**Kick-off memo: pneumatic cutting tong for moulding robots**

Injection moulders need a small tong on the arm of their take-out robot. It reaches into the open mould and grips a sprue or small moulding. With blades fitted, it cuts the sprue off. Our dealers want one stock item for both jobs, which customers can mount either way and service with hand keys.

**Performance at 6 bar**
- Two jaws, each swinging 7° and ending its closing with 40 N m.
- Cut a 4 mm round sprue of 60 MPa shear strength at the middle of the jaws. Carry 0.5 kg.
- Close within 0.2 s.
- One million cycles without regreasing, in a dry moulding hall.

**Size**
- Middle of the jaws at least 135 mm ahead of the rear face.
- At most 195 mm long, 70 mm wide and 60 mm high, air fittings included, jaws open or closed.
- At most 1.2 kg.

**Interfaces**
- Filtered air at 2 to 6 bar from the machine's 5/2 valve, through 6 mm tube. Nothing electric inside.
- Broad mounting face: four M5 screws on 18 x 40 mm, two 5 mm dowels 40 mm apart.
- Rear mounting face: 20 mm centring spigot, up to 2 mm high; four M5 screws on 40 x 22 mm; two 5 mm dowels 40 mm apart.
- Customers' existing jaw tools have a slot 12 mm wide and 3.2 mm deep, and one M5 screw from the front.
- Optional inductive sensors must be able to report open and closed. Their holders use pairs of M3 screws, 8 mm apart.

**Business**
We plan 300 a year at a works cost of no more than €300. We are a precision machining shop. There is no budget for dies or moulds, only for simple jigs, and one fitter assembles every unit.

**Design reasoning**

## What the cut asks for

A 4 mm sprue at 60 MPa needs π/4 × 4² × 60 = 754 N. The middle of the jaws will lie about 22 mm ahead of the pivots, so the cut takes only 17 N m per jaw. The 40 N m is needed at the end of closing.

Holding 40 N m on both jaws over all 7° would take 2 × 40 × 0.122 = 9.8 J, or 11.4 J with an estimated 14% lost in friction. The force should therefore be low at first and high over the last degrees.

## From piston to jaws

The mounting patterns already need a block about 50 mm wide at the rear, and the reach asks for a long body. The cylinder therefore lies lengthwise in that block, with the levers ahead of it.

| Drive | Sized at the brief's limits | Result |
|---|---|---|
| Rod pushes short side arms on the jaws | 30 mm arms need 2 × 40 / 0.03 = 2.7 kN, a 75 mm bore | Higher than 60 mm |
| Rod and two 30 mm toggle links | Same end force, but about 0.66 kN with the jaws 3.6 mm apart | Cannot start the 4 mm cut |
| Wedge with one 15° flank | Full moment over all 7°, 28 mm stroke | Works, but 4 mm more stroke and air for force that the cut doesn't need |
| Wedge with 28° nose and 15° flank | 24 mm stroke | Chosen |

The bore is 30 mm: 0.6 × π/4 × 30² = 424 N, and 10.2 J over 24 mm. A 25 mm bore gives 295 N and would need 34.6 mm for the same work. That lengthens both cylinder and wedge run by 10.6 mm, and takes the tong from 176 to about 197 mm.

## Force along the wedge

- **Flank:** each roller carries 424 / (2 sin 15°) = 819 N. Its line of force passes 59.4 mm from the pivot, which gives 48.7 N m, or about 42 N m after losses. This holds over the last 4.6°.
- **Nose:** 452 N at 53.8 mm gives 24 N m, or 21 N m after losses. At the middle of the jaws that is 0.9 kN, above the 754 N of the cut.

A 10 mm radius blends the two slopes. The rollers run on needle cages, because sliding there would cost moment just where it is wanted.

If only one jaw meets work, the wedge is pushed sideways with up to 424 / tan 15° = 1.58 kN. A 9.9 mm wide foot along the whole wedge slides in a groove in each plate and takes this at a mean of about 14 MPa. The rod stays out of it.

The piston has 2 mm in reserve after the jaws meet as drawn, and the cover can move 0.1 mm more. Play, bending and tolerances may use about 1.95 mm, an estimate still to be tested. Without this reserve the piston could reach the cover before the jaws press.

## Levers and pivots between two plates

Pivots stand 20 mm apart, between plates 15 mm apart. A cut at full moment loads each pivot with about 2.2 + 0.8 = 3.0 kN. On 12 mm of diameter and 11.2 mm of bearing length, the bronze bush sees 22 MPa.

The lever is weakest across its spring pocket, at about 110 MPa. A one-sided cut can double both stresses. Aluminium would carry that, but would bend three times as much and use up the piston's reserve. The levers are steel.

The plates are aluminium. In steel the pair would add about 0.28 kg, nearly a quarter of the 1.2 kg allowed.

Returning the wedge doesn't pull the jaws open. A tension spring between the lever tails does, with 7 to 24 N.

## Cylinder within a 34.5 mm block

The bore leaves 2.25 mm of wall above and below, and 1.75 mm at the wider cover seat, stressed there to about 0.6 × 15.5 / 1.75 = 5 MPa. Its hard-anodised wall is the running face, which saves a liner. The plates' rear edges hold the cover in, which saves a retaining ring.

The lower plate lies flush with the block's underside, so the tong sits on a flat bracket. This puts the rod 3.25 mm above the middle of the wedge, and the grooved plates take the tilt.

## Cut from bar: 300 sets a year

With no dies, forged levers and a cast body are out. To hold the cost, one lever shape serves both sides when turned over, and the upper plate is the lower one with four M3 threads added.

| Piece | Material | Process and what it asks |
|---|---|---|
| Cylinder block | aluminium 7075-T6 | milled, bore honed, hard anodised; bore open to the front |
| Two plates | aluminium 7075-T6 | milled, hard anodised; flat blanks |
| Cover, piston | brass C360 | turned; main diameters in one chucking |
| Piston rod | stainless steel 303 | turned, ground; plain seal face |
| Wedge | tool steel O1 | milled, induction-hardened, ground; open flanks |
| Levers | 42CrMo4 | milled at 30 HRC, nickel plated; bores masked |
| Pivot pins | 16MnCr5 | turned, case-hardened, ground |
| Pivot bushes | phosphor bronze | turned |
| Rollers | 100Cr6 | turned, hardened, ground |
| Jaw blocks | stainless steel 303 | milled; left soft for the user to shape |
| Opening spring | spring steel | coiled |
| Type label | PET | laser cut |

Bought parts are K 5x8x8 needle cages, hardened dowels, shims, O-rings, screws, plugs, two push-in elbows and, packed loose, a piloted non-return valve with a hand vent. The cage's static rating of about 1,920 N covers 819 N, and also the 1,640 N of a one-sided cut.

## Air and sensing

The near elbow feeds the rear chamber and closes the jaws. The far one feeds the front chamber through a drilling along the block. Both feeds open beyond the travel of the piston seal. Plugged twin ports in the rear face give a second place for the hoses. There are no cables.

A pin on each lever gives a sensor something to see. It moves by only 1.3 to 1.4 mm.

## Building and opening it

1. Plug the block's drillings and press in the plate dowels.
2. Join wedge, rod, cover and piston, and slide them in from the front.
3. Fit the lower plate, pivot pins and lower shims.
4. Push the wedge back, lower the complete levers on their pins, and drop in the spring.
5. Add the upper shims and plate, then jaws, label and elbows.

Before jaws or upper plate come off, the closing line must be vented by hand at its non-return valve, as air trapped there can still drive the wedge. Six screws free the upper plate for a new spring. On the broad face, the two rear mounting screws go in before the elbows, which overhang them.

## Check against the brief

| Target | Verdict |
|---|---|
| 7° per jaw | Met as drawn: 24 mm of wedge travel turns each lever 7° |
| 40 N m at the end of closing | Not yet shown: 42 N m rests on the estimated 14% loss, and the piston's reserve on 1.95 of 2.1 mm. Both are to be tested before release; a loss above about 18% calls for a smaller flank angle, more play for a longer cylinder |
| 4 mm sprue | Met by calculation: at least 0.9 kN against 0.75 kN |
| 0.5 kg | Met: at full opening and 0.2 friction, the 7° slope of the jaws leaves 2 × 900 × (0.2 − 0.12) = 140 N of grip against 5 N of weight |
| 0.2 s | To be tested; 24 mm at the planned 180 mm/s takes 0.13 s |
| One million cycles | To be tested |
| Reach 135 mm | Met: 154 mm |
| 195 x 70 x 60 mm | Met: 176 x 56 x 53 mm |
| 1.2 kg | Met: about 1.0 kg, estimated |
| Air, mounting and tool interfaces | Met as drawn: 6 mm elbows, nothing electric; M5 on 18 x 40 and 40 x 22 mm, dowels 40 mm apart; 11.92 x 3 mm tenon for the 12 x 3.2 mm slot. The 20 mm recess is 2 mm deep and needs a plus tolerance to clear a 2 mm spigot |
| Sensors | Holes and pins provided; switching to be tested |
| Hand keys | Met for jaws and spring; the elbows need an 8 mm spanner and the rod a thin 7 mm one |
| No dies or moulds, one fitter | Met: simple jigs only, and a build in single steps |
| €300 | Not costed, so open: parts, fitting time and the packed valve must be priced before release; served by the shared lever, common plate blank, linerless bore and bar stock |

Weak spots, open wherever a check is named:
- Beyond 5.8° of opening, the moment is only 21 N m.
- If only one jaw meets work, its lever can see 97 N m. A proof load of 1.25 × 48.7 = 61 N m would miss that by over a third, so it is 1.25 × 97 = 121 N m, held at the roller axle because 121 / 0.0594 = 2.04 kN is too much for the needle cage. The pivot then carries 5.5 + 2.04 = 7.5 kN. By calculation nothing needs strengthening: the lever sees 110 × 121 / 48.7 = 273 MPa of the 650 MPa or so that it bears, the bush 56 MPa, the plates' pivot seats 310 of about 500 MPa, and the jaw screw 5.5 × 8.7 / 8.2 = 5.8 kN of the 7 kN it is tightened to. Lever, pivot and jaw screw must still pass the proof itself before release.
- The spring opens each jaw with under 30 N at its middle, so a blade stuck in plastic may stay shut. The sticking force must be measured, and the spring strengthened to beat it or the wedge made to pull the levers open.
- The wedge doesn't lock, so without a valve losing air can release the part. Each tong is therefore packed with a piloted non-return valve for 6 mm tube. It goes in the closing line close to the tong, with its pilot on the opening line and a hand vent on the tong's side. It adds cost, and its hold on a part without supply air and its effect on the jaws' speed must be tested before release.
- The lever room is open to dust. If the million-cycle test shows wear from it, the room needs side covers.
- The wall beside the plate screws in the block's arms is 0.7 mm, because the cover must pass between them. Beside one sensor thread in the upper plate it is 0.3 mm at the surface. Both threads need a tightening trial; if a wall gives way, the arms need M4 screws, as the plates' edges leave no room to move the M5 ones outward, or the pair of sensor threads must move.
- The elbows overhang the rear face by 10 mm. For rear mounting they are turned sideways, and then span 61 mm.

design.py (build123d, millimetres) builds the pieces and their assembly, and ends with product, the parts list, where each made piece names the folder of its shop programs. Its other words: bodies: what moves as one, the first standing still; joins: how the copies of a body hold; joints: a tree, each at 0 in the pose drawn; stops: copies that meet at the end of a range; couples: gears, screws, belts and cables; followers: pushed along until they touch; springs: their two ends; order: each copy with the way it comes from, and how far; show: about six seconds of the product at work; stands: false if it is held, hung or bolted down; mounted: what a wall, door or bench holds; yearly: how many are made in a year; spec: the ratings, loads, sizes and flows of such a product; aside: pushed off its place meanwhile; drives: what moves each axis; tools: tool points with their payload; tolerances: datums, sizes and fits that matter, by piece.

FILE: design.py
"""Pneumatic cutting tong, size 22: a double-acting piston drives a wedge between the rollers of two levers."""

from math import acos, atan2, cos, degrees, hypot, pi, radians, sin, tan

from build123d import *


# Threads
PITCH = {3: 0.5, 4: 0.7, 5: 0.8}
CORE = {3: 2.5, 4: 3.3, 5: 4.2}
CLEAR = {4: 4.5, 5: 5.5}
POINT = 140
LEAD = 0.3

# Cylinder block: x from the rear face, z from the underside
BLOCK_L, WIDTH, BLOCK_H = 42, 50, 34.5
PLATE_L, PLATE_T, GAP = 98, 6.5, 15
AXIS_Z = BLOCK_H / 2
MID_Z = PLATE_T + GAP / 2
STACK_H = 2 * PLATE_T + GAP
ARM_END = 67.5
ARM_UNDERCUT = 12  # the lever tails swing in behind the arm ends
THROAT_W, THROAT_END = 32.6, 65.2  # between the arms, up to its lead-in: the cover passes through it
BORE_D, BORE_FLOOR = 30, 3.5  # H8, honed to Ra 0.4
COVER_BORE, COVER_BORE_H = 31, 6.8  # wider, so that the piston seal passes clear of the front feed
SEAL_ANGLE, SEAL_LEAD = 30, 0.4  # lead-ins for the O-rings
SEAL_LEAD_L = SEAL_LEAD / tan(radians(SEAL_ANGLE))
FLANGE_D, FLANGE_T = 32.5, 1.2
MOUNT_X, MOUNT_PITCH, MOUNT_SPAN = 21, 18, 40
MOUNT_D, MOUNT_CBORE_D, MOUNT_CBORE_H = 5.3, 9, 3.5  # for DIN 7984 M5; the rear two go in before the elbows
DOWEL_D, REAR_DOWEL_H = 5, 7  # H7, for ISO 8734 dowels
RECESS_D, RECESS_H = 20, 2
REAR_PITCH, REAR_THREAD_H, REAR_DRILL_H = 22, 6.2, 7.5  # four M5, their depth
PORT_X, PORT_Y, PORT_Z = 6.5, 14, 29.5
PORT_THREAD_H, PORT_DRILL_H = 5.2, 6.5  # ports M5 x 0.8, ISO 261, their depth
AIR_D = 2.5  # air drillings
PLUG_X = 32.5
PLUG_THREAD_H, PLUG_DRILL_H = 3.9, 6.5
# The feeds lean toward the ends of the bore, beyond the piston seal's travel: x and y on top, lean, diameter
FEEDS = [(PORT_X, 0.5 - PORT_Y, -10, 2.2), (PLUG_X - 0.5, PORT_Y, 20, 1.6)]
FEED_L, JIG_POINT = 14, 118

# Side plates
SCREW_X, SCREW_PITCH, SCREW_SPAN = 54.5, 13, 39
SEAM = 0.1  # behind the plates: the dowels place them, not the block's step
PLATE_EDGE = 0.15
SINK_D, PIVOT_SUNK = 10.4, 0.5  # for DIN 7991 M5; the pivot screws lie a little deeper
ARM_DOWEL_D, ARM_DOWEL_L, ARM_DOWEL_SPAN = 4, 20, 41  # ISO 8734, pressed through the arms into both plates
PLATE_DOWEL_BORE, PLATE_DOWEL_H = ARM_DOWEL_D + 0.02, 3.6  # a slip fit
GUIDE_W, GUIDE_H = 10, 2.5  # the groove in which the wedge's foot slides
PIVOT_X, PIVOT_Y = 132, 10
SENSOR_YS, SENSOR_PITCH = (-17, 1), 8

# Pivots: at 6 N m a screw draws 7 kN, which a shoulder of 37 mm2 passes into the plate with 190 MPa
SEAT_D, SEAT_H = 8, 2.5
SPIGOT_D, SPIGOT_L, SPIGOT_R = 7.98, 2.3, 0.5
BUSH_BORE, BUSH_SEAT, BUSH_L = 12, 14, 14.3
GREASE_D, GREASE_W = BUSH_BORE + 0.4, 2.5  # a store of grease inside the bush
BUSH_PRESS, PIVOT_PLAY = 0.04, 0.03  # pressing closes the thin bush's bore by its interference
JOURNAL_D = BUSH_BORE - BUSH_PRESS - PIVOT_PLAY
BUSH_D = BUSH_SEAT + BUSH_PRESS
SHIM_D, SHIM_T = 16, 0.15  # they leave the lever 0.2 of end play

# Lever: from its pivot, +y toward its back
LEVER_T, TAIL_L, HEAD_L, BOSS_R = 14.5, 64, 12, 9.8
BACK_Y = WIDTH / 2 - PIVOT_Y
TENON_Y, TENON_W, TENON_H = 2.5, 12, 3
TENON_PLAY = 0.08
TOOL_THREAD_H, TOOL_DRILL_H = 7, 10.5  # drilled through to the bush
ROLLER_X, ROLLER_Y, ROLLER_D, ROLLER_W = -59, 9.5, 11, 7.8
AXLE_D, PIN_L = 5, 14  # pressed in, and captive between the plates
DOWEL_OVER = {2: 0.005, 3: 0.005, 4: 0.008, 5: 0.008}  # the middle of m6
REAM_UNDER = 0.01  # holes of the pressed pins, so that the smallest pin still grips
NEEDLE_D, CAGE_W = 1.5, 7.7  # needle cage K 5x8x8 to ISO 3030
ROLLER_BORE = AXLE_D + 2 * NEEDLE_D + 0.03  # its outer raceway
FORK_W, FORK_L = 8, 8.8
FORK_SLANT = 45
SWITCH_X, SWITCH_D, SWITCH_L, SWITCH_H = 10, 2, 16, 3
SWITCH_BORE, SWITCH_DRILL_H = SWITCH_D + 0.03, SWITCH_H + 0.6  # with room for retaining compound
SWITCH_YS = {1: -6, -1: 3}  # turned over, one lever serves both sides
SWING = 7

# Opening spring: it lies in open pockets of the levers, which have one in each face
POCKET_X, POCKET_Y, POCKET_W, POCKET_R, WEB_T = -26, 7.5, 9, 1, 3
ANCHOR_X, ANCHOR_Y, ANCHOR_D = -25, 8, 3  # the upper plate keeps the eyes on these pins
SPRING_D, SPRING_WIRE, SPRING_COILS, SPRING_FREE = 5.5, 0.9, 25, 31
SPRING_Z = MID_Z + (WEB_T + SPRING_D) / 2 + 0.1
SPRING_L = 2 * (PIVOT_Y + ANCHOR_Y) + ANCHOR_D + SPRING_WIRE

# Jaw blocks
JAW_L, JAW_W, JAW_T, JAW_EDGE = 20.5, 22, 16, 0.3
JAW_SLOT_H = TENON_H + 0.2
JAW_SCREW_Y = PIVOT_Y + TENON_Y
JAW_CBORE_D, JAW_CBORE_H = 10, 7  # for ISO 4762 M5

# Piston, rod and cover: each along its own z, which points to the jaws
STROKE = 24  # until the jaws touch; the rest of the bore takes up play, bending, tolerances and wear
PISTON_D, PISTON_L = BORE_D - 0.3, 7  # the rod carries it, and only its seal touches the bore
HUB_D, RIM_FROM, RIM_TO = 22, 1.2, 6.3  # the hub meets the floor outside the rear recess
PISTON_GROOVE_D, PISTON_GROOVE_W = 26.6, 2.5
PISTON_SEAL_Z = (RIM_FROM + RIM_TO) / 2
ROD_BORE, SOCKET_FLOOR, SOCKET_SEAL_Z = 8, 3.2, 5
PISTON_SINK_D, PISTON_SCREW_Z = 9.4, 0.22  # for ISO 10642 M4
ROD_GROOVE_D, GROOVE_W = 10.4, 2.1
COVER_L, COVER_PLAY, COVER_GROOVE_D = 5.5, 0.1, 28.6
COVER_SEAL_Z, ROD_SEAL_Z = 2.1, 2.2
ROD_D, ROD_L = ROD_BORE - 0.05, 35.8
ROD_THREAD_H, ROD_DRILL_H = 8.5, 11
STUD_L, RELIEF_D, RELIEF_W = 7.5, 3.9, 1.6
FLATS_AF, FLATS_L = 7, 2.2  # for a thin spanner: they stay ahead of the rod seal when the jaws are open

# Wedge: from the back of its foot
FOOT_W, FOOT_T = GUIDE_W - 0.1, GAP + 2 * GUIDE_H - 0.15  # as long as the wedge, so that the rollers always press within its guide
TONGUE_T, WEDGE_L, ROOT_R = 13, 30, 1  # the rollers bear with their whole width
FLANK, NOSE, KNEE_R = 15, 28, 10  # half angles, and the blend between them
WEDGE_THREAD_H, WEDGE_DRILL_H = 8.8, 10.1

# Label and elbows
LABEL_X, LABEL_L, LABEL_W, LABEL_R, LABEL_T = 18.7, 17, 20, 1.5, 0.1
ELBOW_AXIS, ELBOW_HEX, ELBOW_HEX_TOP, ELBOW_GASKET = 12.3, 8, 6.5, 0.5
ELBOW_NECK_D, ELBOW_ARM_D, ELBOW_SOCKET_D, ELBOW_RING_D = 7.4, 9, 10.5, 11.8
ELBOW_COLLAR_D, ELBOW_COLLAR_H = 8, 0.6
ELBOW_STEP, ELBOW_END, ELBOW_SLEEVE, ELBOW_REACH = 6, 13.7, 0.5, 16.3
TUBE_D = 6
SWIVEL_D, SWIVEL_L, SLEEVE_D, SLEEVE_L, COLLET_D = 5, 3, 8.6, 4, 7.2  # inside the fitting
ELBOWS = [(-PORT_Y, 15, 45), (PORT_Y, 0, 5)]  # y, turn of the hexagon, swivel of the body

# Places with the jaws closed
PISTON_X = BORE_FLOOR + STROKE
COVER_X = BLOCK_L - COVER_L
WEDGE_X = PISTON_X + SOCKET_FLOOR + ROD_L
JAW_X = PIVOT_X + HEAD_L
RESERVE = COVER_X - PISTON_X - PISTON_L
GUIDE_END = WEDGE_X + WEDGE_L + RESERVE + 1

# Output at 6 bar: 424 N at the piston, 10.2 J a stroke. Seals, guide, needles, pivots and spring take about 14%.
#   swing            gap at the tool point   moment of each lever   after losses   force at the tool point
#   0 to 4.6, flank  0 to 3.6 mm             48 N m                 42 N m         1.9 kN
#   5.8 to 7, nose   4.6 to 5.6 mm           24 N m                 21 N m         0.9 kN
# A roller carries 820 N on the flank; its cage is rated 2350 N running and 1920 N static.
# Bore, grooves, flanks, needles and pivots are greased for life.
BAR = 6
THRUST = BAR / 10 * pi * BORE_D**2 / 4

ON_BASE = (Align.CENTER, Align.CENTER, Align.MIN)
FROM_TOP = (Align.CENTER, Align.CENTER, Align.MAX)


def polar(centre, radius, angle):
    return centre[0] + radius * cos(radians(angle)), centre[1] + radius * sin(radians(angle))


def grid(x, y, pitch_x, pitch_y):
    return [(x + i * pitch_x / 2, y + j * pitch_y / 2) for i, j in ((-1, -1), (1, -1), (1, 1), (-1, 1))]


def mirrored(side):
    """The counter-clockwise outline that has this side at +y."""
    return [(x, -y) for x, y in side] + side[::-1]


def point_h(d, angle):
    return d / 2 / tan(radians(angle / 2))


MOUNT_HOLES = grid(MOUNT_X, 0, MOUNT_PITCH, MOUNT_SPAN)
DOWEL_HOLES = [(MOUNT_X, side * MOUNT_SPAN / 2) for side in (-1, 1)]
TOP_PORTS = [(PORT_X, side * PORT_Y) for side in (-1, 1)]
ARM_SCREWS = grid(SCREW_X, 0, SCREW_PITCH, SCREW_SPAN)
ARM_DOWELS = [(SCREW_X, side * ARM_DOWEL_SPAN / 2) for side in (-1, 1)]
REAR_THREADS = grid(0, AXIS_Z, MOUNT_SPAN, REAR_PITCH)
REAR_DOWELS = [(side * MOUNT_SPAN / 2, AXIS_Z) for side in (-1, 1)]
REAR_PORTS = [(side * PORT_Y, PORT_Z) for side in (-1, 1)]
PIVOTS = [(PIVOT_X, side * PIVOT_Y) for side in (-1, 1)]
LEVER_BORES = [  # x, y, diameter, thickness of the lever there
    (0, 0, BUSH_SEAT, LEVER_T),
    (ROLLER_X, ROLLER_Y, AXLE_D - REAM_UNDER, LEVER_T),
    (ANCHOR_X, ANCHOR_Y, ANCHOR_D - REAM_UNDER, WEB_T),
]
SENSOR_HOLES = [(x, y) for y in SENSOR_YS for x in (PIVOT_X - SENSOR_PITCH, PIVOT_X)]


def drilling(d, depth, thread=0, thread_depth=0, point=POINT):
    """The room of a blind hole below z = 0, with its drill point and thread."""
    mouth = [(thread / 2, 0), (thread / 2, -thread_depth), (d / 2, -thread_depth)] if thread else [(d / 2, 0)]
    with BuildPart(mode=Mode.PRIVATE) as room:
        with BuildSketch(Plane.XZ):
            Polygon((0, 0), *mouth, (d / 2, -depth), (0, -depth - point_h(d, point)), align=None)
        revolve(axis=Axis.Z)
    return room.part


def lead_in(d, size=LEAD):
    """Chamfers the mouths of holes at the current locations."""
    Cone(d / 2, d / 2 + size, size, align=FROM_TOP, mode=Mode.SUBTRACT)


def block_outline():
    notch_y = THROAT_W / 2 - 3
    notch_x = ARM_END - (WIDTH / 2 - notch_y) * tan(radians(ARM_UNDERCUT))
    return mirrored([(0, WIDTH / 2), (ARM_END, WIDTH / 2), (notch_x, notch_y)])


def make_cylinder_block():
    top = Plane.XY.offset(BLOCK_H)
    front = Plane.YZ.offset(BLOCK_L) * Pos(0, AXIS_Z)

    def on_top(points):
        return Locations(*[top * Pos(x, y) for x, y in points])

    def on_rear(points):
        return Locations(*[Location((0, y, z), (0, -90, 0)) for y, z in points])

    with BuildPart() as block:
        with BuildSketch():
            Polygon(*block_outline(), align=None)
        extrude(amount=BLOCK_H)
        # Seats of the plates, and the throat between the arms
        with BuildSketch(Plane.YZ.offset(BLOCK_L)):
            Rectangle(WIDTH, BLOCK_H, align=(Align.CENTER, Align.MIN))
            with Locations((0, MID_Z)):
                Rectangle(WIDTH, GAP, mode=Mode.SUBTRACT)
                Rectangle(THROAT_W, GAP)
        extrude(amount=ARM_END - BLOCK_L, mode=Mode.SUBTRACT)
        with BuildSketch():
            Polygon(*mirrored([(THROAT_END, THROAT_W / 2), (ARM_END, THROAT_W / 2 + ARM_END - THROAT_END)]), align=None)
        extrude(amount=BLOCK_H, mode=Mode.SUBTRACT)
        with Locations(*[(x, y, PLATE_T + GAP) for x, y in ARM_SCREWS]):
            Hole(5 / 2)
        with Locations(*[(x, y, PLATE_T + GAP) for x, y in ARM_DOWELS]):
            Hole((ARM_DOWEL_D - REAM_UNDER) / 2)
            lead_in(ARM_DOWEL_D - REAM_UNDER)
        # Cylinder bore with the seat of the cover
        with Locations(front):
            Cylinder(BORE_D / 2, BLOCK_L - BORE_FLOOR, align=FROM_TOP, mode=Mode.SUBTRACT)
            Cylinder(FLANGE_D / 2, FLANGE_T, align=FROM_TOP, mode=Mode.SUBTRACT)
            Cylinder(COVER_BORE / 2, COVER_BORE_H, align=FROM_TOP, mode=Mode.SUBTRACT)
            for d, depth in ((COVER_BORE, FLANGE_T), (BORE_D, COVER_BORE_H)):
                with Locations((0, 0, -depth)):
                    Cone(d / 2, d / 2 + SEAL_LEAD, SEAL_LEAD_L, align=FROM_TOP, mode=Mode.SUBTRACT)
        # Broad mounting face
        with on_top(MOUNT_HOLES):
            CounterBoreHole(MOUNT_D / 2, MOUNT_CBORE_D / 2, MOUNT_CBORE_H)
            with Locations((0, 0, -MOUNT_CBORE_H)):
                lead_in(MOUNT_D)
        with on_top(DOWEL_HOLES):
            Hole(DOWEL_D / 2)
        with Locations(*[Location((x, y, 0), (180, 0, 0)) for x, y in DOWEL_HOLES]):
            lead_in(DOWEL_D)
        # Rear mounting face
        with on_rear([(0, AXIS_Z)]):
            Hole(RECESS_D / 2, RECESS_H)
            lead_in(RECESS_D)
        with on_rear(REAR_THREADS):
            add(drilling(CORE[5], REAR_DRILL_H, 5, REAR_THREAD_H), mode=Mode.SUBTRACT)
        with on_rear(REAR_DOWELS):
            add(drilling(DOWEL_D, REAR_DOWEL_H), mode=Mode.SUBTRACT)
            lead_in(DOWEL_D)
        # Air: the near ports feed the rear chamber, the far ports the front chamber
        port = drilling(CORE[5], PORT_DRILL_H, 5, PORT_THREAD_H)
        with on_top(TOP_PORTS):
            add(port, mode=Mode.SUBTRACT)
        with on_rear(REAR_PORTS):
            add(port, mode=Mode.SUBTRACT)
        with on_rear(REAR_PORTS[1:]):
            add(drilling(AIR_D, PLUG_X), mode=Mode.SUBTRACT)
        with on_top([(PLUG_X, PORT_Y)]):
            add(drilling(CORE[3], PLUG_DRILL_H, 3, PLUG_THREAD_H, JIG_POINT), mode=Mode.SUBTRACT)
        for x, y, lean, d in FEEDS:
            with Locations(Location((x, y, BLOCK_H), (0, -lean, 0))):
                Cylinder(d / 2, d, align=ON_BASE, mode=Mode.SUBTRACT)
                add(drilling(d, FEED_L, point=JIG_POINT), mode=Mode.SUBTRACT)
    return block.part


def make_lower_plate():
    """Origin at the block's step, on the inner face. The rear edges of both plates keep the cylinder cover in."""
    with BuildPart() as plate:
        with BuildSketch(), Locations((SEAM, 0)):
            Rectangle(PLATE_L - SEAM, WIDTH, align=(Align.MIN, Align.CENTER))
        extrude(amount=PLATE_T)
        chamfer(plate.edges().filter_by(Plane.XY).filter_by_position(Axis.X, 1, PLATE_L + 1), PLATE_EDGE)
        with Locations(*[(x - BLOCK_L, y, PLATE_T) for x, y in ARM_SCREWS]):
            CounterSinkHole(CLEAR[5] / 2, SINK_D / 2, counter_sink_angle=90)
        with Locations(*[(x - BLOCK_L, y, PLATE_T - PIVOT_SUNK) for x, y in PIVOTS]):
            CounterSinkHole(CLEAR[5] / 2, SINK_D / 2, counter_sink_angle=90)
        with Locations(*[Location((x - BLOCK_L, y, 0), (180, 0, 0)) for x, y in PIVOTS]):
            Hole(SEAT_D / 2, SEAT_H)
            lead_in(SEAT_D, SPIGOT_R)
        with Locations(*[Location((x - BLOCK_L, y, 0), (180, 0, 0)) for x, y in ARM_DOWELS]):
            add(drilling(PLATE_DOWEL_BORE, PLATE_DOWEL_H), mode=Mode.SUBTRACT)
            lead_in(PLATE_DOWEL_BORE)
        # Guide of the wedge
        with BuildSketch():
            SlotCenterPoint((0, 0), (GUIDE_END - BLOCK_L, 0), GUIDE_W)
        extrude(amount=GUIDE_H, mode=Mode.SUBTRACT)
        mouth = plate.edges().filter_by(Plane.XY).group_by(Axis.Z)[0]
        chamfer(mouth.filter_by_position(Axis.Y, -GUIDE_W, GUIDE_W).filter_by_position(Axis.X, 1, GUIDE_END - BLOCK_L + GUIDE_W), LEAD)
    return plate.part


def make_upper_plate():
    """The lower plate with four M3 threads for sensor holders."""
    blank = make_lower_plate()
    with BuildPart() as plate:
        add(blank)
        with Locations(*[(x - BLOCK_L, y, PLATE_T) for x, y in SENSOR_HOLES]):
            Hole(3 / 2)
    return plate.part


def lever_outline():
    """Counter-clockwise corners; a third number is the radius of the arc that ends there."""
    roller, tail_r = (ROLLER_X, ROLLER_Y), TAIL_L + ROLLER_X
    normal = degrees(atan2(ROLLER_Y, ROLLER_X) + acos((BOSS_R - tail_r) / hypot(*roller)))
    low, high = (TENON_Y + side * (TENON_W - TENON_PLAY) / 2 for side in (-1, 1))
    tenon = [(HEAD_L, low), (HEAD_L + TENON_H, low), (HEAD_L + TENON_H, high), (HEAD_L, high)]
    tail = [(-TAIL_L, BACK_Y), (-TAIL_L, ROLLER_Y), (*polar(roller, tail_r, normal), tail_r)]
    boss = [polar((0, 0), BOSS_R, normal), (0, -BOSS_R, BOSS_R)]
    return [(HEAD_L, -BOSS_R), *tenon, (HEAD_L, BACK_Y), *tail, *boss]


def make_lever():
    """Origin on the pivot, half way through the thickness."""
    corners = lever_outline()
    with BuildPart() as pocket:
        with BuildSketch():
            SlotCenterPoint((0, -BACK_Y), (0, 0), POCKET_W)
        extrude(amount=LEVER_T)
        fillet(pocket.edges().group_by(Axis.Z)[0], POCKET_R)
    with BuildPart() as lever:
        with BuildSketch():
            with BuildLine():
                for start, end in zip(corners, corners[1:] + corners[:1]):
                    if len(end) == 3:
                        RadiusArc(start[:2], end[:2], -end[2])
                    else:
                        Line(start[:2], end)
            make_face()
        extrude(amount=LEVER_T / 2, both=True)
        chamfer(lever.faces().sort_by(Axis.X)[-1].edges(), LEAD)
        with Locations(Location((FORK_L - TAIL_L, BACK_Y, 0), (0, 0, FORK_SLANT))):
            Box(WIDTH, 2 * WIDTH, FORK_W, align=(Align.MAX, Align.CENTER, Align.CENTER), mode=Mode.SUBTRACT)
        with Locations(Location((POCKET_X, POCKET_Y, WEB_T / 2)), Location((POCKET_X, POCKET_Y, -WEB_T / 2), (0, 180, 0))):
            add(pocket.part, mode=Mode.SUBTRACT)
        for x, y, d, thickness in LEVER_BORES:
            with Locations((x, y)):
                Hole(d / 2)
            with Locations(Location((x, y, thickness / 2)), Location((x, y, -thickness / 2), (180, 0, 0))):
                lead_in(d)
        for face, y in SWITCH_YS.items():
            with Locations(Location((SWITCH_X, y, face * LEVER_T / 2), (90 - 90 * face, 0, 0))):
                add(drilling(SWITCH_BORE, SWITCH_DRILL_H), mode=Mode.SUBTRACT)
                lead_in(SWITCH_BORE)
        with Locations(Location((HEAD_L + TENON_H, TENON_Y, 0), (0, 90, 0))):
            add(drilling(CORE[5], TOOL_DRILL_H, 5, TOOL_THREAD_H), mode=Mode.SUBTRACT)
    return lever.part


def make_jaw_block():
    """Origin where the seat meets the gripping face."""
    with BuildPart() as jaw:
        Box(JAW_L, JAW_W, JAW_T, align=(Align.MIN, Align.MIN, Align.CENTER))
        chamfer(jaw.edges().filter_by(Axis.X), JAW_EDGE)
        chamfer(jaw.faces().sort_by(Axis.X)[-1].edges(), JAW_EDGE)
        with Locations((0, JAW_SCREW_Y, 0)):
            Box(JAW_SLOT_H, TENON_W, JAW_T, align=(Align.MIN, Align.CENTER, Align.CENTER), mode=Mode.SUBTRACT)
        mouth = jaw.edges().filter_by(Axis.Z).group_by(Axis.X)[0]
        chamfer(mouth.filter_by_position(Axis.Y, 1, JAW_W - 1), LEAD)
        with Locations(Location((JAW_L, JAW_SCREW_Y, 0), (0, 90, 0))):
            CounterBoreHole(CLEAR[5] / 2, JAW_CBORE_D / 2, JAW_CBORE_H)
    return jaw.part


def cam_line(angle, swing, travel, stock=0.0):
    """Slope and height of the wedge's side that touches the roller at that swing and return travel."""
    arm = degrees(atan2(ROLLER_Y, ROLLER_X)) + swing
    roller = polar((PIVOT_X - WEDGE_X + travel, PIVOT_Y), hypot(ROLLER_X, ROLLER_Y), arm)
    x, y = polar(roller, ROLLER_D / 2 - stock, 270 - angle)
    slope = tan(radians(angle))
    return slope, y + slope * x


def tongue_side(stock=0.0):
    """Heel, knee (before it is blended) and tip; stock is what flank and nose keep for grinding."""
    flank, flank_h = cam_line(FLANK, 0, 0, stock)
    nose, nose_h = cam_line(NOSE, SWING, STROKE, stock)
    knee = (nose_h - flank_h) / (nose - flank)
    return [(0, flank_h), (knee, flank_h - flank * knee), (WEDGE_L, nose_h - nose * WEDGE_L)]


def make_wedge():
    with BuildPart() as wedge:
        with BuildSketch(Plane.YZ) as section:
            Rectangle(FOOT_W, FOOT_T)
            Rectangle(THROAT_W, TONGUE_T)
            fillet(section.vertices().sort_by_distance((0, 0, 0))[:4], ROOT_R)
        extrude(amount=WEDGE_L)
        levels = wedge.edges().group_by(Axis.Z)
        chamfer(levels[0] + levels[-1], LEAD)
        with BuildSketch() as plan:
            Polygon(*mirrored(tongue_side()), align=None)
            fillet(plan.vertices().group_by(Axis.X)[1], KNEE_R)
        extrude(amount=FOOT_T, both=True, mode=Mode.INTERSECT)
        with Locations(Location((0, 0, AXIS_Z - MID_Z), (0, -90, 0))):
            add(drilling(CORE[5], WEDGE_DRILL_H, 5, WEDGE_THREAD_H), mode=Mode.SUBTRACT)
    return wedge.part


def groove(r, floor_d, z, width):
    """Corners of an O-ring groove in a face of radius r, with z rising."""
    return [(r, z - width / 2), (floor_d / 2, z - width / 2), (floor_d / 2, z + width / 2), (r, z + width / 2)]


def make_piston():
    rim, hub, socket = PISTON_D / 2, HUB_D / 2, ROD_BORE / 2
    with BuildPart() as piston:
        with BuildSketch(Plane.XZ):
            Polygon(
                (0, 0), (hub, 0), (hub, RIM_FROM), (rim - LEAD, RIM_FROM), (rim, RIM_FROM + LEAD),
                *groove(rim, PISTON_GROOVE_D, PISTON_SEAL_Z, PISTON_GROOVE_W),
                (rim, RIM_TO - LEAD), (rim - LEAD, RIM_TO), (hub, RIM_TO), (hub, PISTON_L),
                (socket + LEAD, PISTON_L), (socket, PISTON_L - LEAD),
                *reversed(groove(socket, ROD_GROOVE_D, SOCKET_SEAL_Z, GROOVE_W)),
                (socket, SOCKET_FLOOR), (0, SOCKET_FLOOR), align=None,
            )
        revolve(axis=Axis.Z)
        with Locations(Rot(180, 0, 0)):
            CounterSinkHole(CLEAR[4] / 2, PISTON_SINK_D / 2, counter_sink_angle=90)
    return piston.part


def make_cylinder_cover():
    bore, spigot, flange = ROD_BORE / 2, (COVER_BORE - COVER_PLAY) / 2, (FLANGE_D - COVER_PLAY) / 2
    with BuildPart() as cover:
        with BuildSketch(Plane.XZ):
            Polygon(
                (bore + LEAD, 0), (spigot - LEAD, 0), (spigot, LEAD),
                *groove(spigot, COVER_GROOVE_D, COVER_SEAL_Z, GROOVE_W),
                (spigot, COVER_L - FLANGE_T), (flange, COVER_L - FLANGE_T), (flange, COVER_L - LEAD), (flange - LEAD, COVER_L),
                (bore + LEAD, COVER_L), (bore, COVER_L - LEAD),
                *reversed(groove(bore, ROD_GROOVE_D, ROD_SEAL_Z, GROOVE_W)), (bore, LEAD), align=None,
            )
        revolve(axis=Axis.Z)
    return cover.part


def make_piston_rod():
    r, tip = ROD_D / 2, ROD_L + STUD_L
    with BuildPart() as rod:
        with BuildSketch(Plane.XZ):
            Polygon(
                (0, 0), (r - SEAL_LEAD, 0), (r, SEAL_LEAD_L), (r, ROD_L),
                (RELIEF_D / 2, ROD_L), (RELIEF_D / 2, ROD_L + RELIEF_W), (5 / 2, ROD_L + RELIEF_W),
                (5 / 2, tip - (5 - RELIEF_D) / 2), (RELIEF_D / 2, tip), (0, tip), align=None,
            )
        revolve(axis=Axis.Z)
        with Locations((0, 0, ROD_L)), PolarLocations(FLATS_AF / 2, 2, 90):
            Box(ROD_D, ROD_D, FLATS_L, align=(Align.MIN, Align.CENTER, Align.MAX), mode=Mode.SUBTRACT)
        with Locations(Rot(180, 0, 0)):
            add(drilling(CORE[4], ROD_DRILL_H, 4, ROD_THREAD_H), mode=Mode.SUBTRACT)
    return rod.part


def make_pivot_pin():
    """Origin in the middle; the shoulders space the plates."""
    with BuildPart() as pin:
        Cylinder(SPIGOT_D / 2, GAP + 2 * SPIGOT_L)
        chamfer(pin.edges().filter_by(GeomType.CIRCLE), LEAD)
        Cylinder(JOURNAL_D / 2, GAP)
        chamfer(pin.edges().filter_by(GeomType.CIRCLE).group_by(SortBy.RADIUS)[-1], LEAD)
        shoulders = pin.edges().filter_by(GeomType.CIRCLE).filter_by_position(Axis.Z, -GAP / 2 - LEAD, GAP / 2 + LEAD)
        fillet(shoulders.group_by(SortBy.RADIUS)[0], SPIGOT_R)
        Hole(5 / 2)
    return pin.part


def ring(d, bore, length, edge=0.0):
    """A sleeve, washer or (without a bore) pin that stands on z = 0."""
    with BuildPart() as sleeve:
        Cylinder(d / 2, length, align=ON_BASE)
        if bore:
            Hole(bore / 2)
        if edge:
            chamfer(sleeve.edges().filter_by(GeomType.CIRCLE), edge)
    return sleeve.part


def make_pivot_bush():
    blank = ring(BUSH_D, BUSH_BORE, BUSH_L, LEAD)
    with BuildPart() as bush:
        add(blank)
        with Locations((0, 0, BUSH_L / 2)):
            Cylinder(GREASE_D / 2, GREASE_W, mode=Mode.SUBTRACT)
    return bush.part


def make_roller():
    return ring(ROLLER_D, ROLLER_BORE, ROLLER_W, LEAD)


def make_opening_spring():
    coil_r, eye = (SPRING_D - SPRING_WIRE) / 2, SPRING_D - 2 * SPRING_WIRE
    with BuildPart() as spring:
        with BuildSketch(Plane.XY.offset(eye)):
            Circle(SPRING_D / 2)
            Circle(SPRING_D / 2 - SPRING_WIRE, mode=Mode.SUBTRACT)
        extrude(amount=SPRING_L - 2 * eye)
        with Locations((0, 0, coil_r), (0, 0, SPRING_L - coil_r)):
            Torus(coil_r, SPRING_WIRE / 2, rotation=(90, 0, 0))
        Cylinder(SPRING_D, SPRING_L, align=ON_BASE, mode=Mode.INTERSECT)
    return spring.part


def make_type_label():
    with BuildPart() as label:
        with BuildSketch():
            RectangleRounded(LABEL_L, LABEL_W, LABEL_R)
        extrude(amount=LABEL_T)
    return label.part


def socket_screw(d, length, head, key, key_h):
    """head: its outline from the shank up to the top face."""
    top = head[-1][1]
    with BuildPart() as screw:
        with BuildSketch(Plane.XZ):
            Polygon((0, -length), (0.4 * d, -length), (d / 2, 0.1 * d - length), *head, (0, top), align=None)
        revolve(axis=Axis.Z)
        with BuildSketch(Plane.XY.offset(top)):
            RegularPolygon(key / 2, 6, major_radius=False)
        extrude(amount=-key_h, mode=Mode.SUBTRACT)
    return screw.part


def make_plate_screw():
    return socket_screw(5, 12, [(2.5, -2.7), (5, -0.2), (5, 0)], 3, 2.2)


def make_pivot_screw():
    return socket_screw(5, 10, [(2.5, -2.7), (5, -0.2), (5, 0)], 3, 2.2)


def make_piston_screw():
    return socket_screw(4, 10, [(2, -2.48), (4.48, 0)], 2.5, 1.8)


def make_jaw_screw():
    return socket_screw(5, 16, [(2.5, 0), (4.25, 0), (4.25, 4.5), (3.85, 5)], 4, 2.7)


def make_port_plug():
    return socket_screw(5, 4, [(2.5, 0)], 2.5, 1.8)


def make_drilling_plug():
    return socket_screw(3, 3, [(1.5, 0)], 1.5, 1.2)


def make_roller_axle():
    return ring(AXLE_D + DOWEL_OVER[AXLE_D], 0, PIN_L, LEAD)


def make_needle_cage():
    return ring(ROLLER_BORE, ROLLER_BORE - 2 * NEEDLE_D, CAGE_W, 0.2)


def make_plate_dowel():
    return ring(ARM_DOWEL_D + DOWEL_OVER[ARM_DOWEL_D], 0, ARM_DOWEL_L, LEAD)


def make_spring_pin():
    return ring(ANCHOR_D + DOWEL_OVER[ANCHOR_D], 0, PIN_L, LEAD)


def make_switch_pin():
    return ring(SWITCH_D + DOWEL_OVER[SWITCH_D], 0, SWITCH_L, 0.2)


def make_thrust_shim():
    return ring(SHIM_D, BUSH_BORE + 0.1, SHIM_T)


def o_ring(bore, cord):
    with BuildPart() as seal:
        Torus((bore + cord) / 2, cord / 2)
    return seal.part


def make_piston_seal():
    return o_ring(26.5, 2)


def make_cover_seal():
    return o_ring(28.5, 1.5)


def make_rod_seal():
    return o_ring(7.5, 1.5)


def make_elbow_stud():
    """Origin on the port's face."""
    flat, corner = ELBOW_HEX / 2 - 0.1, ELBOW_HEX / 2 + 0.7
    with BuildPart() as stud:
        with BuildSketch(Plane.XZ):
            Polygon(
                (0, -3), (2.1, -3), (2.5, -2.6), (2.5, ELBOW_GASKET), (flat, ELBOW_GASKET), (flat, 1.4), (corner, 1.9),
                (corner, ELBOW_HEX_TOP - 0.7), (flat, ELBOW_HEX_TOP), (SWIVEL_D / 2, ELBOW_HEX_TOP),
                (SWIVEL_D / 2, ELBOW_HEX_TOP + SWIVEL_L), (0, ELBOW_HEX_TOP + SWIVEL_L), align=None,
            )
        revolve(axis=Axis.Z)
        with BuildSketch():
            RegularPolygon(ELBOW_HEX / 2, 6, major_radius=False)
        extrude(amount=ELBOW_AXIS, both=True, mode=Mode.INTERSECT)
        Hole(AIR_D / 2)
    return stud.part


def make_elbow_gasket():
    return ring(ELBOW_HEX, 5, ELBOW_GASKET)


def tube_plane(distance):
    """Square to the elbow's tube, which points to -x."""
    return Plane((-distance, 0, ELBOW_AXIS), x_dir=(0, 0, -1), z_dir=(-1, 0, 0))


def make_elbow_body():
    with BuildPart() as body:
        with BuildSketch(Plane.XZ):
            with BuildLine():
                r, collar = ELBOW_NECK_D / 2, ELBOW_COLLAR_D / 2
                Polyline(
                    (0, ELBOW_AXIS + r), (0, ELBOW_HEX_TOP), (collar, ELBOW_HEX_TOP), (collar, ELBOW_HEX_TOP + ELBOW_COLLAR_H),
                    (r, ELBOW_HEX_TOP + 2 * ELBOW_COLLAR_H), (r, ELBOW_AXIS),
                )
                CenterArc((0, ELBOW_AXIS), r, 0, 90)
            make_face()
        revolve(axis=Axis.Z)
        with BuildSketch(Plane.XY.offset(ELBOW_AXIS)):
            arm, socket = ELBOW_ARM_D / 2, ELBOW_SOCKET_D / 2
            Polygon(
                (0, 0), (0, r - 0.1), (-r, arm), (-ELBOW_STEP, arm), (-ELBOW_STEP, socket),
                (2.5 - ELBOW_END, socket), (-ELBOW_END, socket - 0.3), (-ELBOW_END, 0), align=None,
            )
        revolve(axis=Axis((0, 0, ELBOW_AXIS), (1, 0, 0)))
        with Locations((0, 0, ELBOW_HEX_TOP)):
            Cylinder(SWIVEL_D / 2, SWIVEL_L, align=ON_BASE, mode=Mode.SUBTRACT)
            Cylinder(AIR_D / 2, ELBOW_AXIS - ELBOW_HEX_TOP, align=ON_BASE, mode=Mode.SUBTRACT)
        with Locations(tube_plane(ELBOW_END)):
            CounterBoreHole(TUBE_D / 3, TUBE_D / 2, ELBOW_END - 2, ELBOW_END + 1.5)
            Hole(SLEEVE_D / 2, SLEEVE_L)
    return body.part


def make_elbow_sleeve():
    with BuildPart() as sleeve:
        with Locations(tube_plane(ELBOW_END)):
            Cylinder(ELBOW_SOCKET_D / 2 - 0.3, ELBOW_SLEEVE, align=ON_BASE)
            Cylinder(SLEEVE_D / 2, SLEEVE_L, align=FROM_TOP)
            Hole(COLLET_D / 2)
    return sleeve.part


def make_elbow_release_ring():
    with BuildPart() as release:
        with BuildSketch(tube_plane(ELBOW_REACH)):
            Circle(ELBOW_RING_D / 2)
        extrude(amount=-1.3)
        fillet(release.edges().filter_by(GeomType.CIRCLE), 0.4)
        with Locations(tube_plane(ELBOW_REACH)):
            Cylinder(COLLET_D / 2, ELBOW_REACH - ELBOW_END + SLEEVE_L, align=FROM_TOP)
            Hole(TUBE_D / 2)
    return release.part


def thread(d, start, end, male=False):
    return {"male": male, "d": d, "pitch": PITCH[d], "from": start, "to": end}


if __name__ == "__main__":
    lever, jaw, bush, roller, pivot = make_lever(), make_jaw_block(), make_pivot_bush(), make_roller(), make_pivot_pin()
    axle, spring_pin, switch_pin, shim = make_roller_axle(), make_spring_pin(), make_switch_pin(), make_thrust_shim()
    plate_screw, pivot_screw, jaw_screw = make_plate_screw(), make_pivot_screw(), make_jaw_screw()
    rod_seal, port_plug, cage, dowel = make_rod_seal(), make_port_plug(), make_needle_cage(), make_plate_dowel()
    stud, gasket, elbow = make_elbow_stud(), make_elbow_gasket(), make_elbow_body()
    sleeve, release_ring = make_elbow_sleeve(), make_elbow_release_ring()

    def on_axis(x):
        return Location((x, 0, AXIS_Z), (0, 90, 0))

    sides = [(-1, (180, 0, 0)), (1, (0, 0, 0))]  # near, far
    faces = [(0, (180, 0, 0)), (STACK_H, (0, 0, 0))]  # under, over
    studs = [Location((PORT_X, y, BLOCK_H), (0, 0, turn)) for y, turn, _ in ELBOWS]
    swivels = [Location((PORT_X, y, BLOCK_H), (0, 0, turn)) for y, _, turn in ELBOWS]

    assembly = Compound(children=[
        Location((0, 0, 0)) * make_cylinder_block(),  # Cylinder block-1
        Location((BLOCK_L, 0, PLATE_T), (180, 0, 0)) * make_lower_plate(),  # Lower plate-1
        Location((BLOCK_L, 0, PLATE_T + GAP)) * make_upper_plate(),  # Upper plate-1
        *[Location((x, y, MID_Z - ARM_DOWEL_L / 2)) * dowel for x, y in ARM_DOWELS],  # Plate dowel
        on_axis(COVER_X) * make_cylinder_cover(),  # Cylinder cover-1
        on_axis(COVER_X + COVER_SEAL_Z) * make_cover_seal(),  # Cover seal-1
        on_axis(COVER_X + ROD_SEAL_Z) * rod_seal,  # Rod seal-1
        on_axis(PISTON_X) * make_piston(),  # Piston-1
        on_axis(PISTON_X + PISTON_SEAL_Z) * make_piston_seal(),  # Piston seal-1
        on_axis(PISTON_X + SOCKET_SEAL_Z) * rod_seal,  # Rod seal-2
        Location((PISTON_X + PISTON_SCREW_Z, 0, AXIS_Z), (0, -90, 0)) * make_piston_screw(),  # Piston screw-1
        on_axis(PISTON_X + SOCKET_FLOOR) * make_piston_rod(),  # Piston rod-1
        Location((WEDGE_X, 0, MID_Z)) * make_wedge(),  # Wedge-1
        *[Location((x, y, MID_Z)) * pivot for x, y in PIVOTS],  # Pivot pin
        *[Location((x, y, z)) * shim for z in (PLATE_T, PLATE_T + GAP - SHIM_T) for x, y in PIVOTS],  # Thrust shim
        *[Location((PIVOT_X, s * PIVOT_Y, MID_Z), turn) * lever for s, turn in sides],  # Lever
        *[Location((x, y, MID_Z - BUSH_L / 2)) * bush for x, y in PIVOTS],  # Pivot bush
        *[Location((PIVOT_X + ROLLER_X, s * (PIVOT_Y + ROLLER_Y), MID_Z - ROLLER_W / 2)) * roller for s, _ in sides],  # Roller
        *[Location((PIVOT_X + ROLLER_X, s * (PIVOT_Y + ROLLER_Y), MID_Z - CAGE_W / 2)) * cage for s, _ in sides],  # Needle cage
        *[Location((PIVOT_X + ROLLER_X, s * (PIVOT_Y + ROLLER_Y), MID_Z - PIN_L / 2)) * axle for s, _ in sides],  # Roller axle
        *[Location((PIVOT_X + ANCHOR_X, s * (PIVOT_Y + ANCHOR_Y), MID_Z - PIN_L / 2)) * spring_pin for s, _ in sides],  # Spring pin
        Location((PIVOT_X + ANCHOR_X, -SPRING_L / 2, SPRING_Z), (-90, 0, 0)) * make_opening_spring(),  # Opening spring-1
        *[Location((PIVOT_X + SWITCH_X, s * (PIVOT_Y + SWITCH_YS[s]), MID_Z + LEVER_T / 2 - SWITCH_H)) * switch_pin for s, _ in sides],  # Switch pin
        *[Location((JAW_X, 0, MID_Z), turn) * jaw for _, turn in sides],  # Jaw block
        *[Location((JAW_X + JAW_L - JAW_CBORE_H, s * JAW_SCREW_Y, MID_Z), (0, 90, 0)) * jaw_screw for s, _ in sides],  # Jaw screw
        *[Location((x, y, z), turn) * plate_screw for z, turn in faces for x, y in ARM_SCREWS],  # Plate screw
        *[Location((x, y, z), turn) * Pos(0, 0, -PIVOT_SUNK) * pivot_screw for z, turn in faces for x, y in PIVOTS],  # Pivot screw
        *[Location((0, y, z), (0, -90, 0)) * port_plug for y, z in REAR_PORTS],  # Port plug
        Location((PLUG_X, PORT_Y, BLOCK_H)) * make_drilling_plug(),  # Drilling plug-1
        *[place * gasket for place in studs],  # Elbow gasket
        *[place * stud for place in studs],  # Elbow stud
        *[place * elbow for place in swivels],  # Elbow body
        *[place * sleeve for place in swivels],  # Elbow sleeve
        *[place * release_ring for place in swivels],  # Elbow release ring
        Location((LABEL_X, 0, BLOCK_H)) * make_type_label(),  # Type label-1
    ])

ELBOW = "push-in elbow fitting M5 for 6 mm tube, 10 bar"
ELBOW_PARTS = ["Elbow gasket", "Elbow stud", "Elbow body", "Elbow sleeve", "Elbow release ring"]
ANODISED = "#3c3c40 anodised aluminium"
UP, DOWN, FRONT, REAR = [0, 0, 1], [0, 0, -1], [1, 0, 0], [-1, 0, 0]
PISTON_SET = ["Piston-1", "Piston seal-1", "Rod seal-2", "Piston screw-1", "Piston rod-1", "Wedge-1"]
SIDES = [("near", 1, -1), ("far", 2, 1)]
FLANK_X, FLANK_Y = [(heel + knee) / 2 for heel, knee in zip(*tongue_side()[:2])]

product = {
    "name": "ZK 22 pneumatic cutting tong",
    "yearly": 300,
    "pieces": {
        "Cylinder block": {"folder": "cylinder_block", "material": "aluminium 7075-T6", "finish": ANODISED},
        "Lower plate": {"folder": "lower_plate", "material": "aluminium 7075-T6", "finish": ANODISED},
        "Upper plate": {"folder": "upper_plate", "material": "aluminium 7075-T6", "finish": ANODISED},
        "Cylinder cover": {"folder": "cylinder_cover", "material": "brass C360", "finish": "brass"},
        "Piston": {"folder": "piston", "material": "brass C360", "finish": "brass"},
        "Piston rod": {"folder": "piston_rod", "material": "stainless steel 303", "finish": "stainless steel",
                       "threads": [thread(5, [0, 0, ROD_L + RELIEF_W], [0, 0, ROD_L + STUD_L], male=True)]},
        "Wedge": {"folder": "wedge", "material": "tool steel O1", "finish": "steel",
                  "threads": [thread(5, [0, 0, AXIS_Z - MID_Z], [WEDGE_THREAD_H, 0, AXIS_Z - MID_Z])]},
        "Lever": {"folder": "lever", "material": "alloy steel 42CrMo4", "finish": "nickel"},
        "Pivot pin": {"folder": "pivot_pin", "material": "case-hardening steel 16MnCr5", "finish": "steel"},
        "Pivot bush": {"folder": "pivot_bush", "material": "phosphor bronze", "finish": "bronze"},
        "Roller": {"folder": "roller", "material": "bearing steel 100Cr6", "finish": "steel"},
        "Jaw block": {"folder": "jaw_block", "material": "stainless steel 303", "finish": "stainless steel"},
        "Opening spring": {"folder": "opening_spring", "material": "spring steel", "finish": "steel"},
        "Type label": {"folder": "type_label", "material": "PET", "finish": "#dcdde3 plastic"},
        "Plate screw": {"bought": "DIN 7991 M5x12 countersunk socket screw 10.9", "material": "steel", "finish": "zinc steel",
                        "threads": [thread(5, [0, 0, -2.7], [0, 0, -12], male=True)]},
        "Pivot screw": {"bought": "DIN 7991 M5x10 countersunk socket screw 10.9", "material": "steel", "finish": "zinc steel",
                        "threads": [thread(5, [0, 0, -2.7], [0, 0, -10], male=True)]},
        "Piston screw": {"bought": "ISO10642 M4x10"},
        "Jaw screw": {"bought": "ISO4762 M5x16"},
        "Port plug": {"bought": "ISO4026 M5x4"},
        "Drilling plug": {"bought": "ISO4026 M3x3", "finish": "zinc steel"},
        "Plate dowel": {"bought": "ISO 8734 4x20 hardened dowel pin m6", "material": "steel", "finish": "steel"},
        "Needle cage": {"bought": "needle roller and cage assembly K 5x8x8 TN", "material": "steel", "finish": "steel", "grams": 0.7},
        "Roller axle": {"bought": "DIN 6325 5x14 hardened dowel pin m6, 60 HRC", "material": "steel", "finish": "steel"},
        "Spring pin": {"bought": "ISO 8734 3x14 hardened dowel pin m6", "material": "steel", "finish": "steel"},
        "Switch pin": {"bought": "ISO 8734 2x16 hardened stainless dowel pin m6", "material": "stainless steel 420", "finish": "stainless steel"},
        "Thrust shim": {"bought": "precision shim washer 12x16x0.15", "material": "steel", "finish": "steel"},
        "Piston seal": {"bought": "ORING 26.5x2", "material": "rubber NBR"},
        "Cover seal": {"bought": "ORING 28.5x1.5", "material": "rubber NBR"},
        "Rod seal": {"bought": "ORING 7.5x1.5", "material": "rubber NBR"},
        "Elbow gasket": {"bought": ELBOW, "material": "PA6", "finish": "black plastic"},
        "Elbow stud": {"bought": ELBOW, "material": "brass", "finish": "nickel", "threads": [thread(5, [0, 0, 0], [0, 0, -3], male=True)]},
        "Elbow body": {"bought": ELBOW, "material": "PBT-GF30", "finish": "black plastic"},
        "Elbow sleeve": {"bought": ELBOW, "material": "brass", "finish": "nickel"},
        "Elbow release ring": {"bought": ELBOW, "material": "acetal (POM)", "finish": "#1090e0 plastic"},
    },
    # The sizes that set where in the stroke the jaws meet
    "tolerances": {
        "Lever": {"general": "ISO 2768-mK", "datums": [[-BOSS_R, 0, LEVER_T / 2], [-BUSH_SEAT / 2, 0, 0], [HEAD_L, -BUSH_SEAT / 2, 0]], "features": [
            {"at": [ROLLER_X, ROLLER_Y, (FORK_W + LEVER_T) / 4], "size": "H7", "position": 0.1},
            {"at": [HEAD_L + TENON_H / 2, TENON_Y - (TENON_W - TENON_PLAY) / 2, 0], "place": 0.05},
        ]},
        "Jaw block": {"general": "ISO 2768-mK", "datums": [[0, TENON_Y, 0], [JAW_L / 2, 0, 0]], "features": [
            {"at": [JAW_SLOT_H / 2, JAW_SCREW_Y - TENON_W / 2, 0], "place": 0.03},
        ]},
        **{plate: {"general": "ISO 2768-mK", "features": [
            {"at": [x - BLOCK_L, y, SEAT_H / 2], "d": SEAT_D, "size": "H7", "position": 0.04} for x, y in PIVOTS
        ]} for plate in ("Lower plate", "Upper plate")},
        "Wedge": {"general": "ISO 2768-mK", "datums": [[0, 0, -TONGUE_T / 4], [WEDGE_L / 2, FOOT_W / 2, (GAP + GUIDE_H) / 2]], "features": [
            {"at": [FLANK_X, side * FLANK_Y, 0], "place": 0.02} for _, _, side in SIDES
        ]},
    },
    "bodies": {
        "frame": ["Cylinder block-1"],
        "piston": PISTON_SET,
        **{f"{side} lever": [f"{piece}-{n}" for piece in ("Lever", "Pivot bush", "Roller axle", "Spring pin", "Switch pin", "Jaw block", "Jaw screw")]
           for side, n, _ in SIDES},
        **{f"{side} roller": [f"Roller-{n}", f"Needle cage-{n}"] for side, n, _ in SIDES},
    },
    "joins": [
        *[[f"{piece}-{n}", f"Lever-{n}", "press"] for piece in ("Pivot bush", "Roller axle", "Spring pin") for n in (1, 2)],
        *[[f"Plate dowel-{n}", "Cylinder block-1", "press"] for n in (1, 2)],
        *[[f"Switch pin-{n}", f"Lever-{n}", "glue"] for n in (1, 2)],  # retaining compound
        # The elbows come assembled: the body swivels on its stud, and the ring slides in its sleeve
        *[[f"Elbow {inner}-{n}", f"Elbow {outer}-{n}", "press"]
          for inner, outer in (("stud", "body"), ("sleeve", "body"), ("release ring", "sleeve")) for n in (1, 2)],
        *[[plug, "Cylinder block-1", "glue"] for plug in ("Port plug-1", "Port plug-2", "Drilling plug-1")],  # anaerobic thread sealant
        ["Type label-1", "Cylinder block-1", "glue"],
        # Medium thread locker, which a key undoes
        *[["Piston rod-1", mate, "glue"] for mate in ("Wedge-1", "Piston screw-1")],
        *[[f"Jaw screw-{n}", f"Lever-{n}", "glue"] for n in (1, 2)],
        *[[f"Pivot screw-{n + above}", f"Pivot pin-{n}", "glue"] for n in (1, 2) for above in (0, 2)],
        *[[f"Plate screw-{n}", "Cylinder block-1", "glue"] for n in range(1, 9)],
    ],
    "joints": [
        {"name": "stroke", "type": "slide", "on": "frame", "moves": "piston", "at": [PISTON_X, 0, AXIS_Z], "axis": FRONT, "range": [-STROKE, 0]},
        *[{"name": f"{side} jaw", "type": "hinge", "on": "frame", "moves": f"{side} lever",
           "at": [PIVOT_X, s * PIVOT_Y, MID_Z], "axis": [0, 0, s], "range": [0, SWING]} for side, _, s in SIDES],
        *[{"name": f"{side} roll", "type": "hinge", "on": f"{side} lever", "moves": f"{side} roller",
           "at": [PIVOT_X + ROLLER_X, s * (PIVOT_Y + ROLLER_Y), MID_Z], "axis": [0, 0, s]} for side, _, s in SIDES],
    ],
    "followers": [{"joint": f"{side} jaw", "between": [f"Roller-{n}", "Wedge-1"], "toward": 1} for side, n, _ in SIDES],
    "couples": [{"follows": f"{side} roll", "drive": "stroke", "between": [f"Roller-{n}", "Wedge-1"], "friction": True} for side, n, _ in SIDES],
    # Closing, the jaws stop the piston through levers and wedge; with the jaws off, the cover does.
    "stops": [
        {"joint": "stroke", "at": -STROKE, "between": ["Piston-1", "Cylinder block-1"]},
        *[{"joint": f"{side} jaw", "at": 0, "between": ["Jaw block-1", "Jaw block-2"]} for side, _, _ in SIDES],
    ],
    "springs": [{"copy": "Opening spring-1", "from": ["near lever", [PIVOT_X + ANCHOR_X, -SPRING_L / 2, SPRING_Z]],
                 "to": ["far lever", [PIVOT_X + ANCHOR_X, SPRING_L / 2, SPRING_Z]]}],
    # Supply: filtered air at 2 to 6 bar from the machine's 5/2 valve. The near elbow closes, the far one opens. Nothing is electric.
    # The closing hose gets the piloted non-return valve that is packed with the tong.
    "drives": [{"joint": "stroke", "by": ["Cylinder block-1", "Piston-1"], "rated": round(THRUST), "peak": round(THRUST), "speed": 180, "brake": False}],
    "tools": [{"on": "Jaw block-1", "at": [JAW_X + JAW_L / 2, 0, MID_Z], "payload_kg": 0.5}],
    "order": [
        {"put": ["Cylinder block-1"]},
        {"put": ["Port plug-1", "Port plug-2"], "from": REAR, "travel": 10},
        {"put": ["Drilling plug-1"], "from": UP, "travel": 10},
        {"put": ["Plate dowel-1", "Plate dowel-2"], "from": UP, "travel": 35},
        {"group": "cover", "steps": [
            {"put": ["Cylinder cover-1"]},
            {"put": ["Cover seal-1", "Rod seal-1"], "from": REAR, "travel": 10},
        ]},
        {"group": "piston", "steps": [
            {"put": ["Piston-1"]},
            {"put": ["Piston seal-1", "Rod seal-2"], "from": FRONT, "travel": 10},
        ]},
        {"group": "drive", "steps": [
            {"put": ["Wedge-1"]},
            {"put": ["Piston rod-1"], "from": REAR, "travel": 15},
            {"put": ["@cover"], "from": REAR, "travel": 20},
            {"put": ["@piston"], "from": REAR, "travel": 15},
            {"put": ["Piston screw-1"], "from": REAR, "travel": 15},
        ]},
        {"put": ["@drive"], "from": FRONT, "travel": 50},
        {"put": ["Lower plate-1"], "from": DOWN, "travel": 15},
        {"put": [f"Plate screw-{n}" for n in (1, 2, 3, 4)], "from": DOWN, "travel": 15},
        {"put": ["Pivot pin-1", "Pivot pin-2"], "from": UP, "travel": 35},
        {"put": ["Pivot screw-1", "Pivot screw-2"], "from": DOWN, "travel": 15},
        {"put": ["Thrust shim-1", "Thrust shim-2"], "from": UP, "travel": 30},
        *[{"group": f"{side} roller", "steps": [
            {"put": [f"Roller-{n}"]},
            {"put": [f"Needle cage-{n}"], "from": UP, "travel": 10},
        ]} for side, n, _ in SIDES],
        *[{"group": f"{side} lever", "steps": [
            {"put": [f"Lever-{n}"]},
            {"put": [f"Pivot bush-{n}"], "from": UP, "travel": 20},
            {"put": [f"@{side} roller"], "from": REAR, "travel": 15},
            {"put": [f"Roller axle-{n}", f"Spring pin-{n}"], "from": UP, "travel": 20},
            {"put": [f"Switch pin-{n}"], "from": UP, "travel": 10},
        ]} for side, n, _ in SIDES],
        *[{"put": [f"@{side} lever"], "from": UP, "travel": 30, "aside": {copy: [-STROKE, 0, 0] for copy in PISTON_SET}} for side, _, _ in SIDES],
        # With the wedge back and the tails swung in, the spring is stretched 3 mm (8 N) to drop over both pins
        {"put": ["Opening spring-1"], "from": UP, "travel": 20},
        {"put": ["Thrust shim-3", "Thrust shim-4"], "from": UP, "travel": 20},
        {"put": ["Upper plate-1"], "from": UP, "travel": 20},
        {"put": [f"Plate screw-{n}" for n in (5, 6, 7, 8)] + ["Pivot screw-3", "Pivot screw-4"], "from": UP, "travel": 20},
        *[{"put": [f"{piece}-{n}"], "from": FRONT, "travel": 30} for n in (1, 2) for piece in ("Jaw block", "Jaw screw")],
        {"put": ["Type label-1"], "from": UP, "travel": 5},
        *[{"put": [f"{piece}-{n}" for piece in ELBOW_PARTS], "from": UP, "travel": 25} for n in (1, 2)],
    ],
    "show": [
        {"move": {"stroke": -STROKE}, "seconds": 1.5},
        {"move": {"stroke": 0}, "seconds": 2},
        {"move": {"stroke": -STROKE}, "seconds": 1.2},
        {"move": {"stroke": 0}, "seconds": 1.3},
    ],
    "stands": False,
    "mounted": ["Cylinder block-1"],
    "spec": {
        "grams": 1000,
        # Each jaw swings 7 degrees and ends with 40 N m (given in N mm); that moment holds over the last 4.6 degrees, and 21 N m over all 7
        "work": [{"drive": "stroke", "by": "fluid", "out": f"{side} jaw", "travel": SWING, "newtons": 40000, "rated": round(THRUST)} for side, _, _ in SIDES],
        # The levers are proved at the roller axle, at a quarter over the 97 N m that one sees when only its jaw meets work
        "loads": [{"in": "Cylinder block-1", "bar": BAR}, *[{"joint": f"{side} jaw", "newton_metres": 121} for side, _, _ in SIDES]],
        "flows": [
            {"of": "air", "bar": BAR, "in": [PORT_X, -PORT_Y, BLOCK_H + ELBOW_AXIS], "out": [BORE_FLOOR + 1, -BORE_D / 3, AXIS_Z], "bore": 2},
            {"of": "air", "bar": BAR, "in": [PORT_X, PORT_Y, BLOCK_H + ELBOW_AXIS], "out": [COVER_X - 0.8, (BORE_D + HUB_D) / 4, AXIS_Z], "bore": 1.5},
        ],
        "mates": [["Cylinder block-1", "M5"], ["Upper plate-1", "M3"]],
    },
}
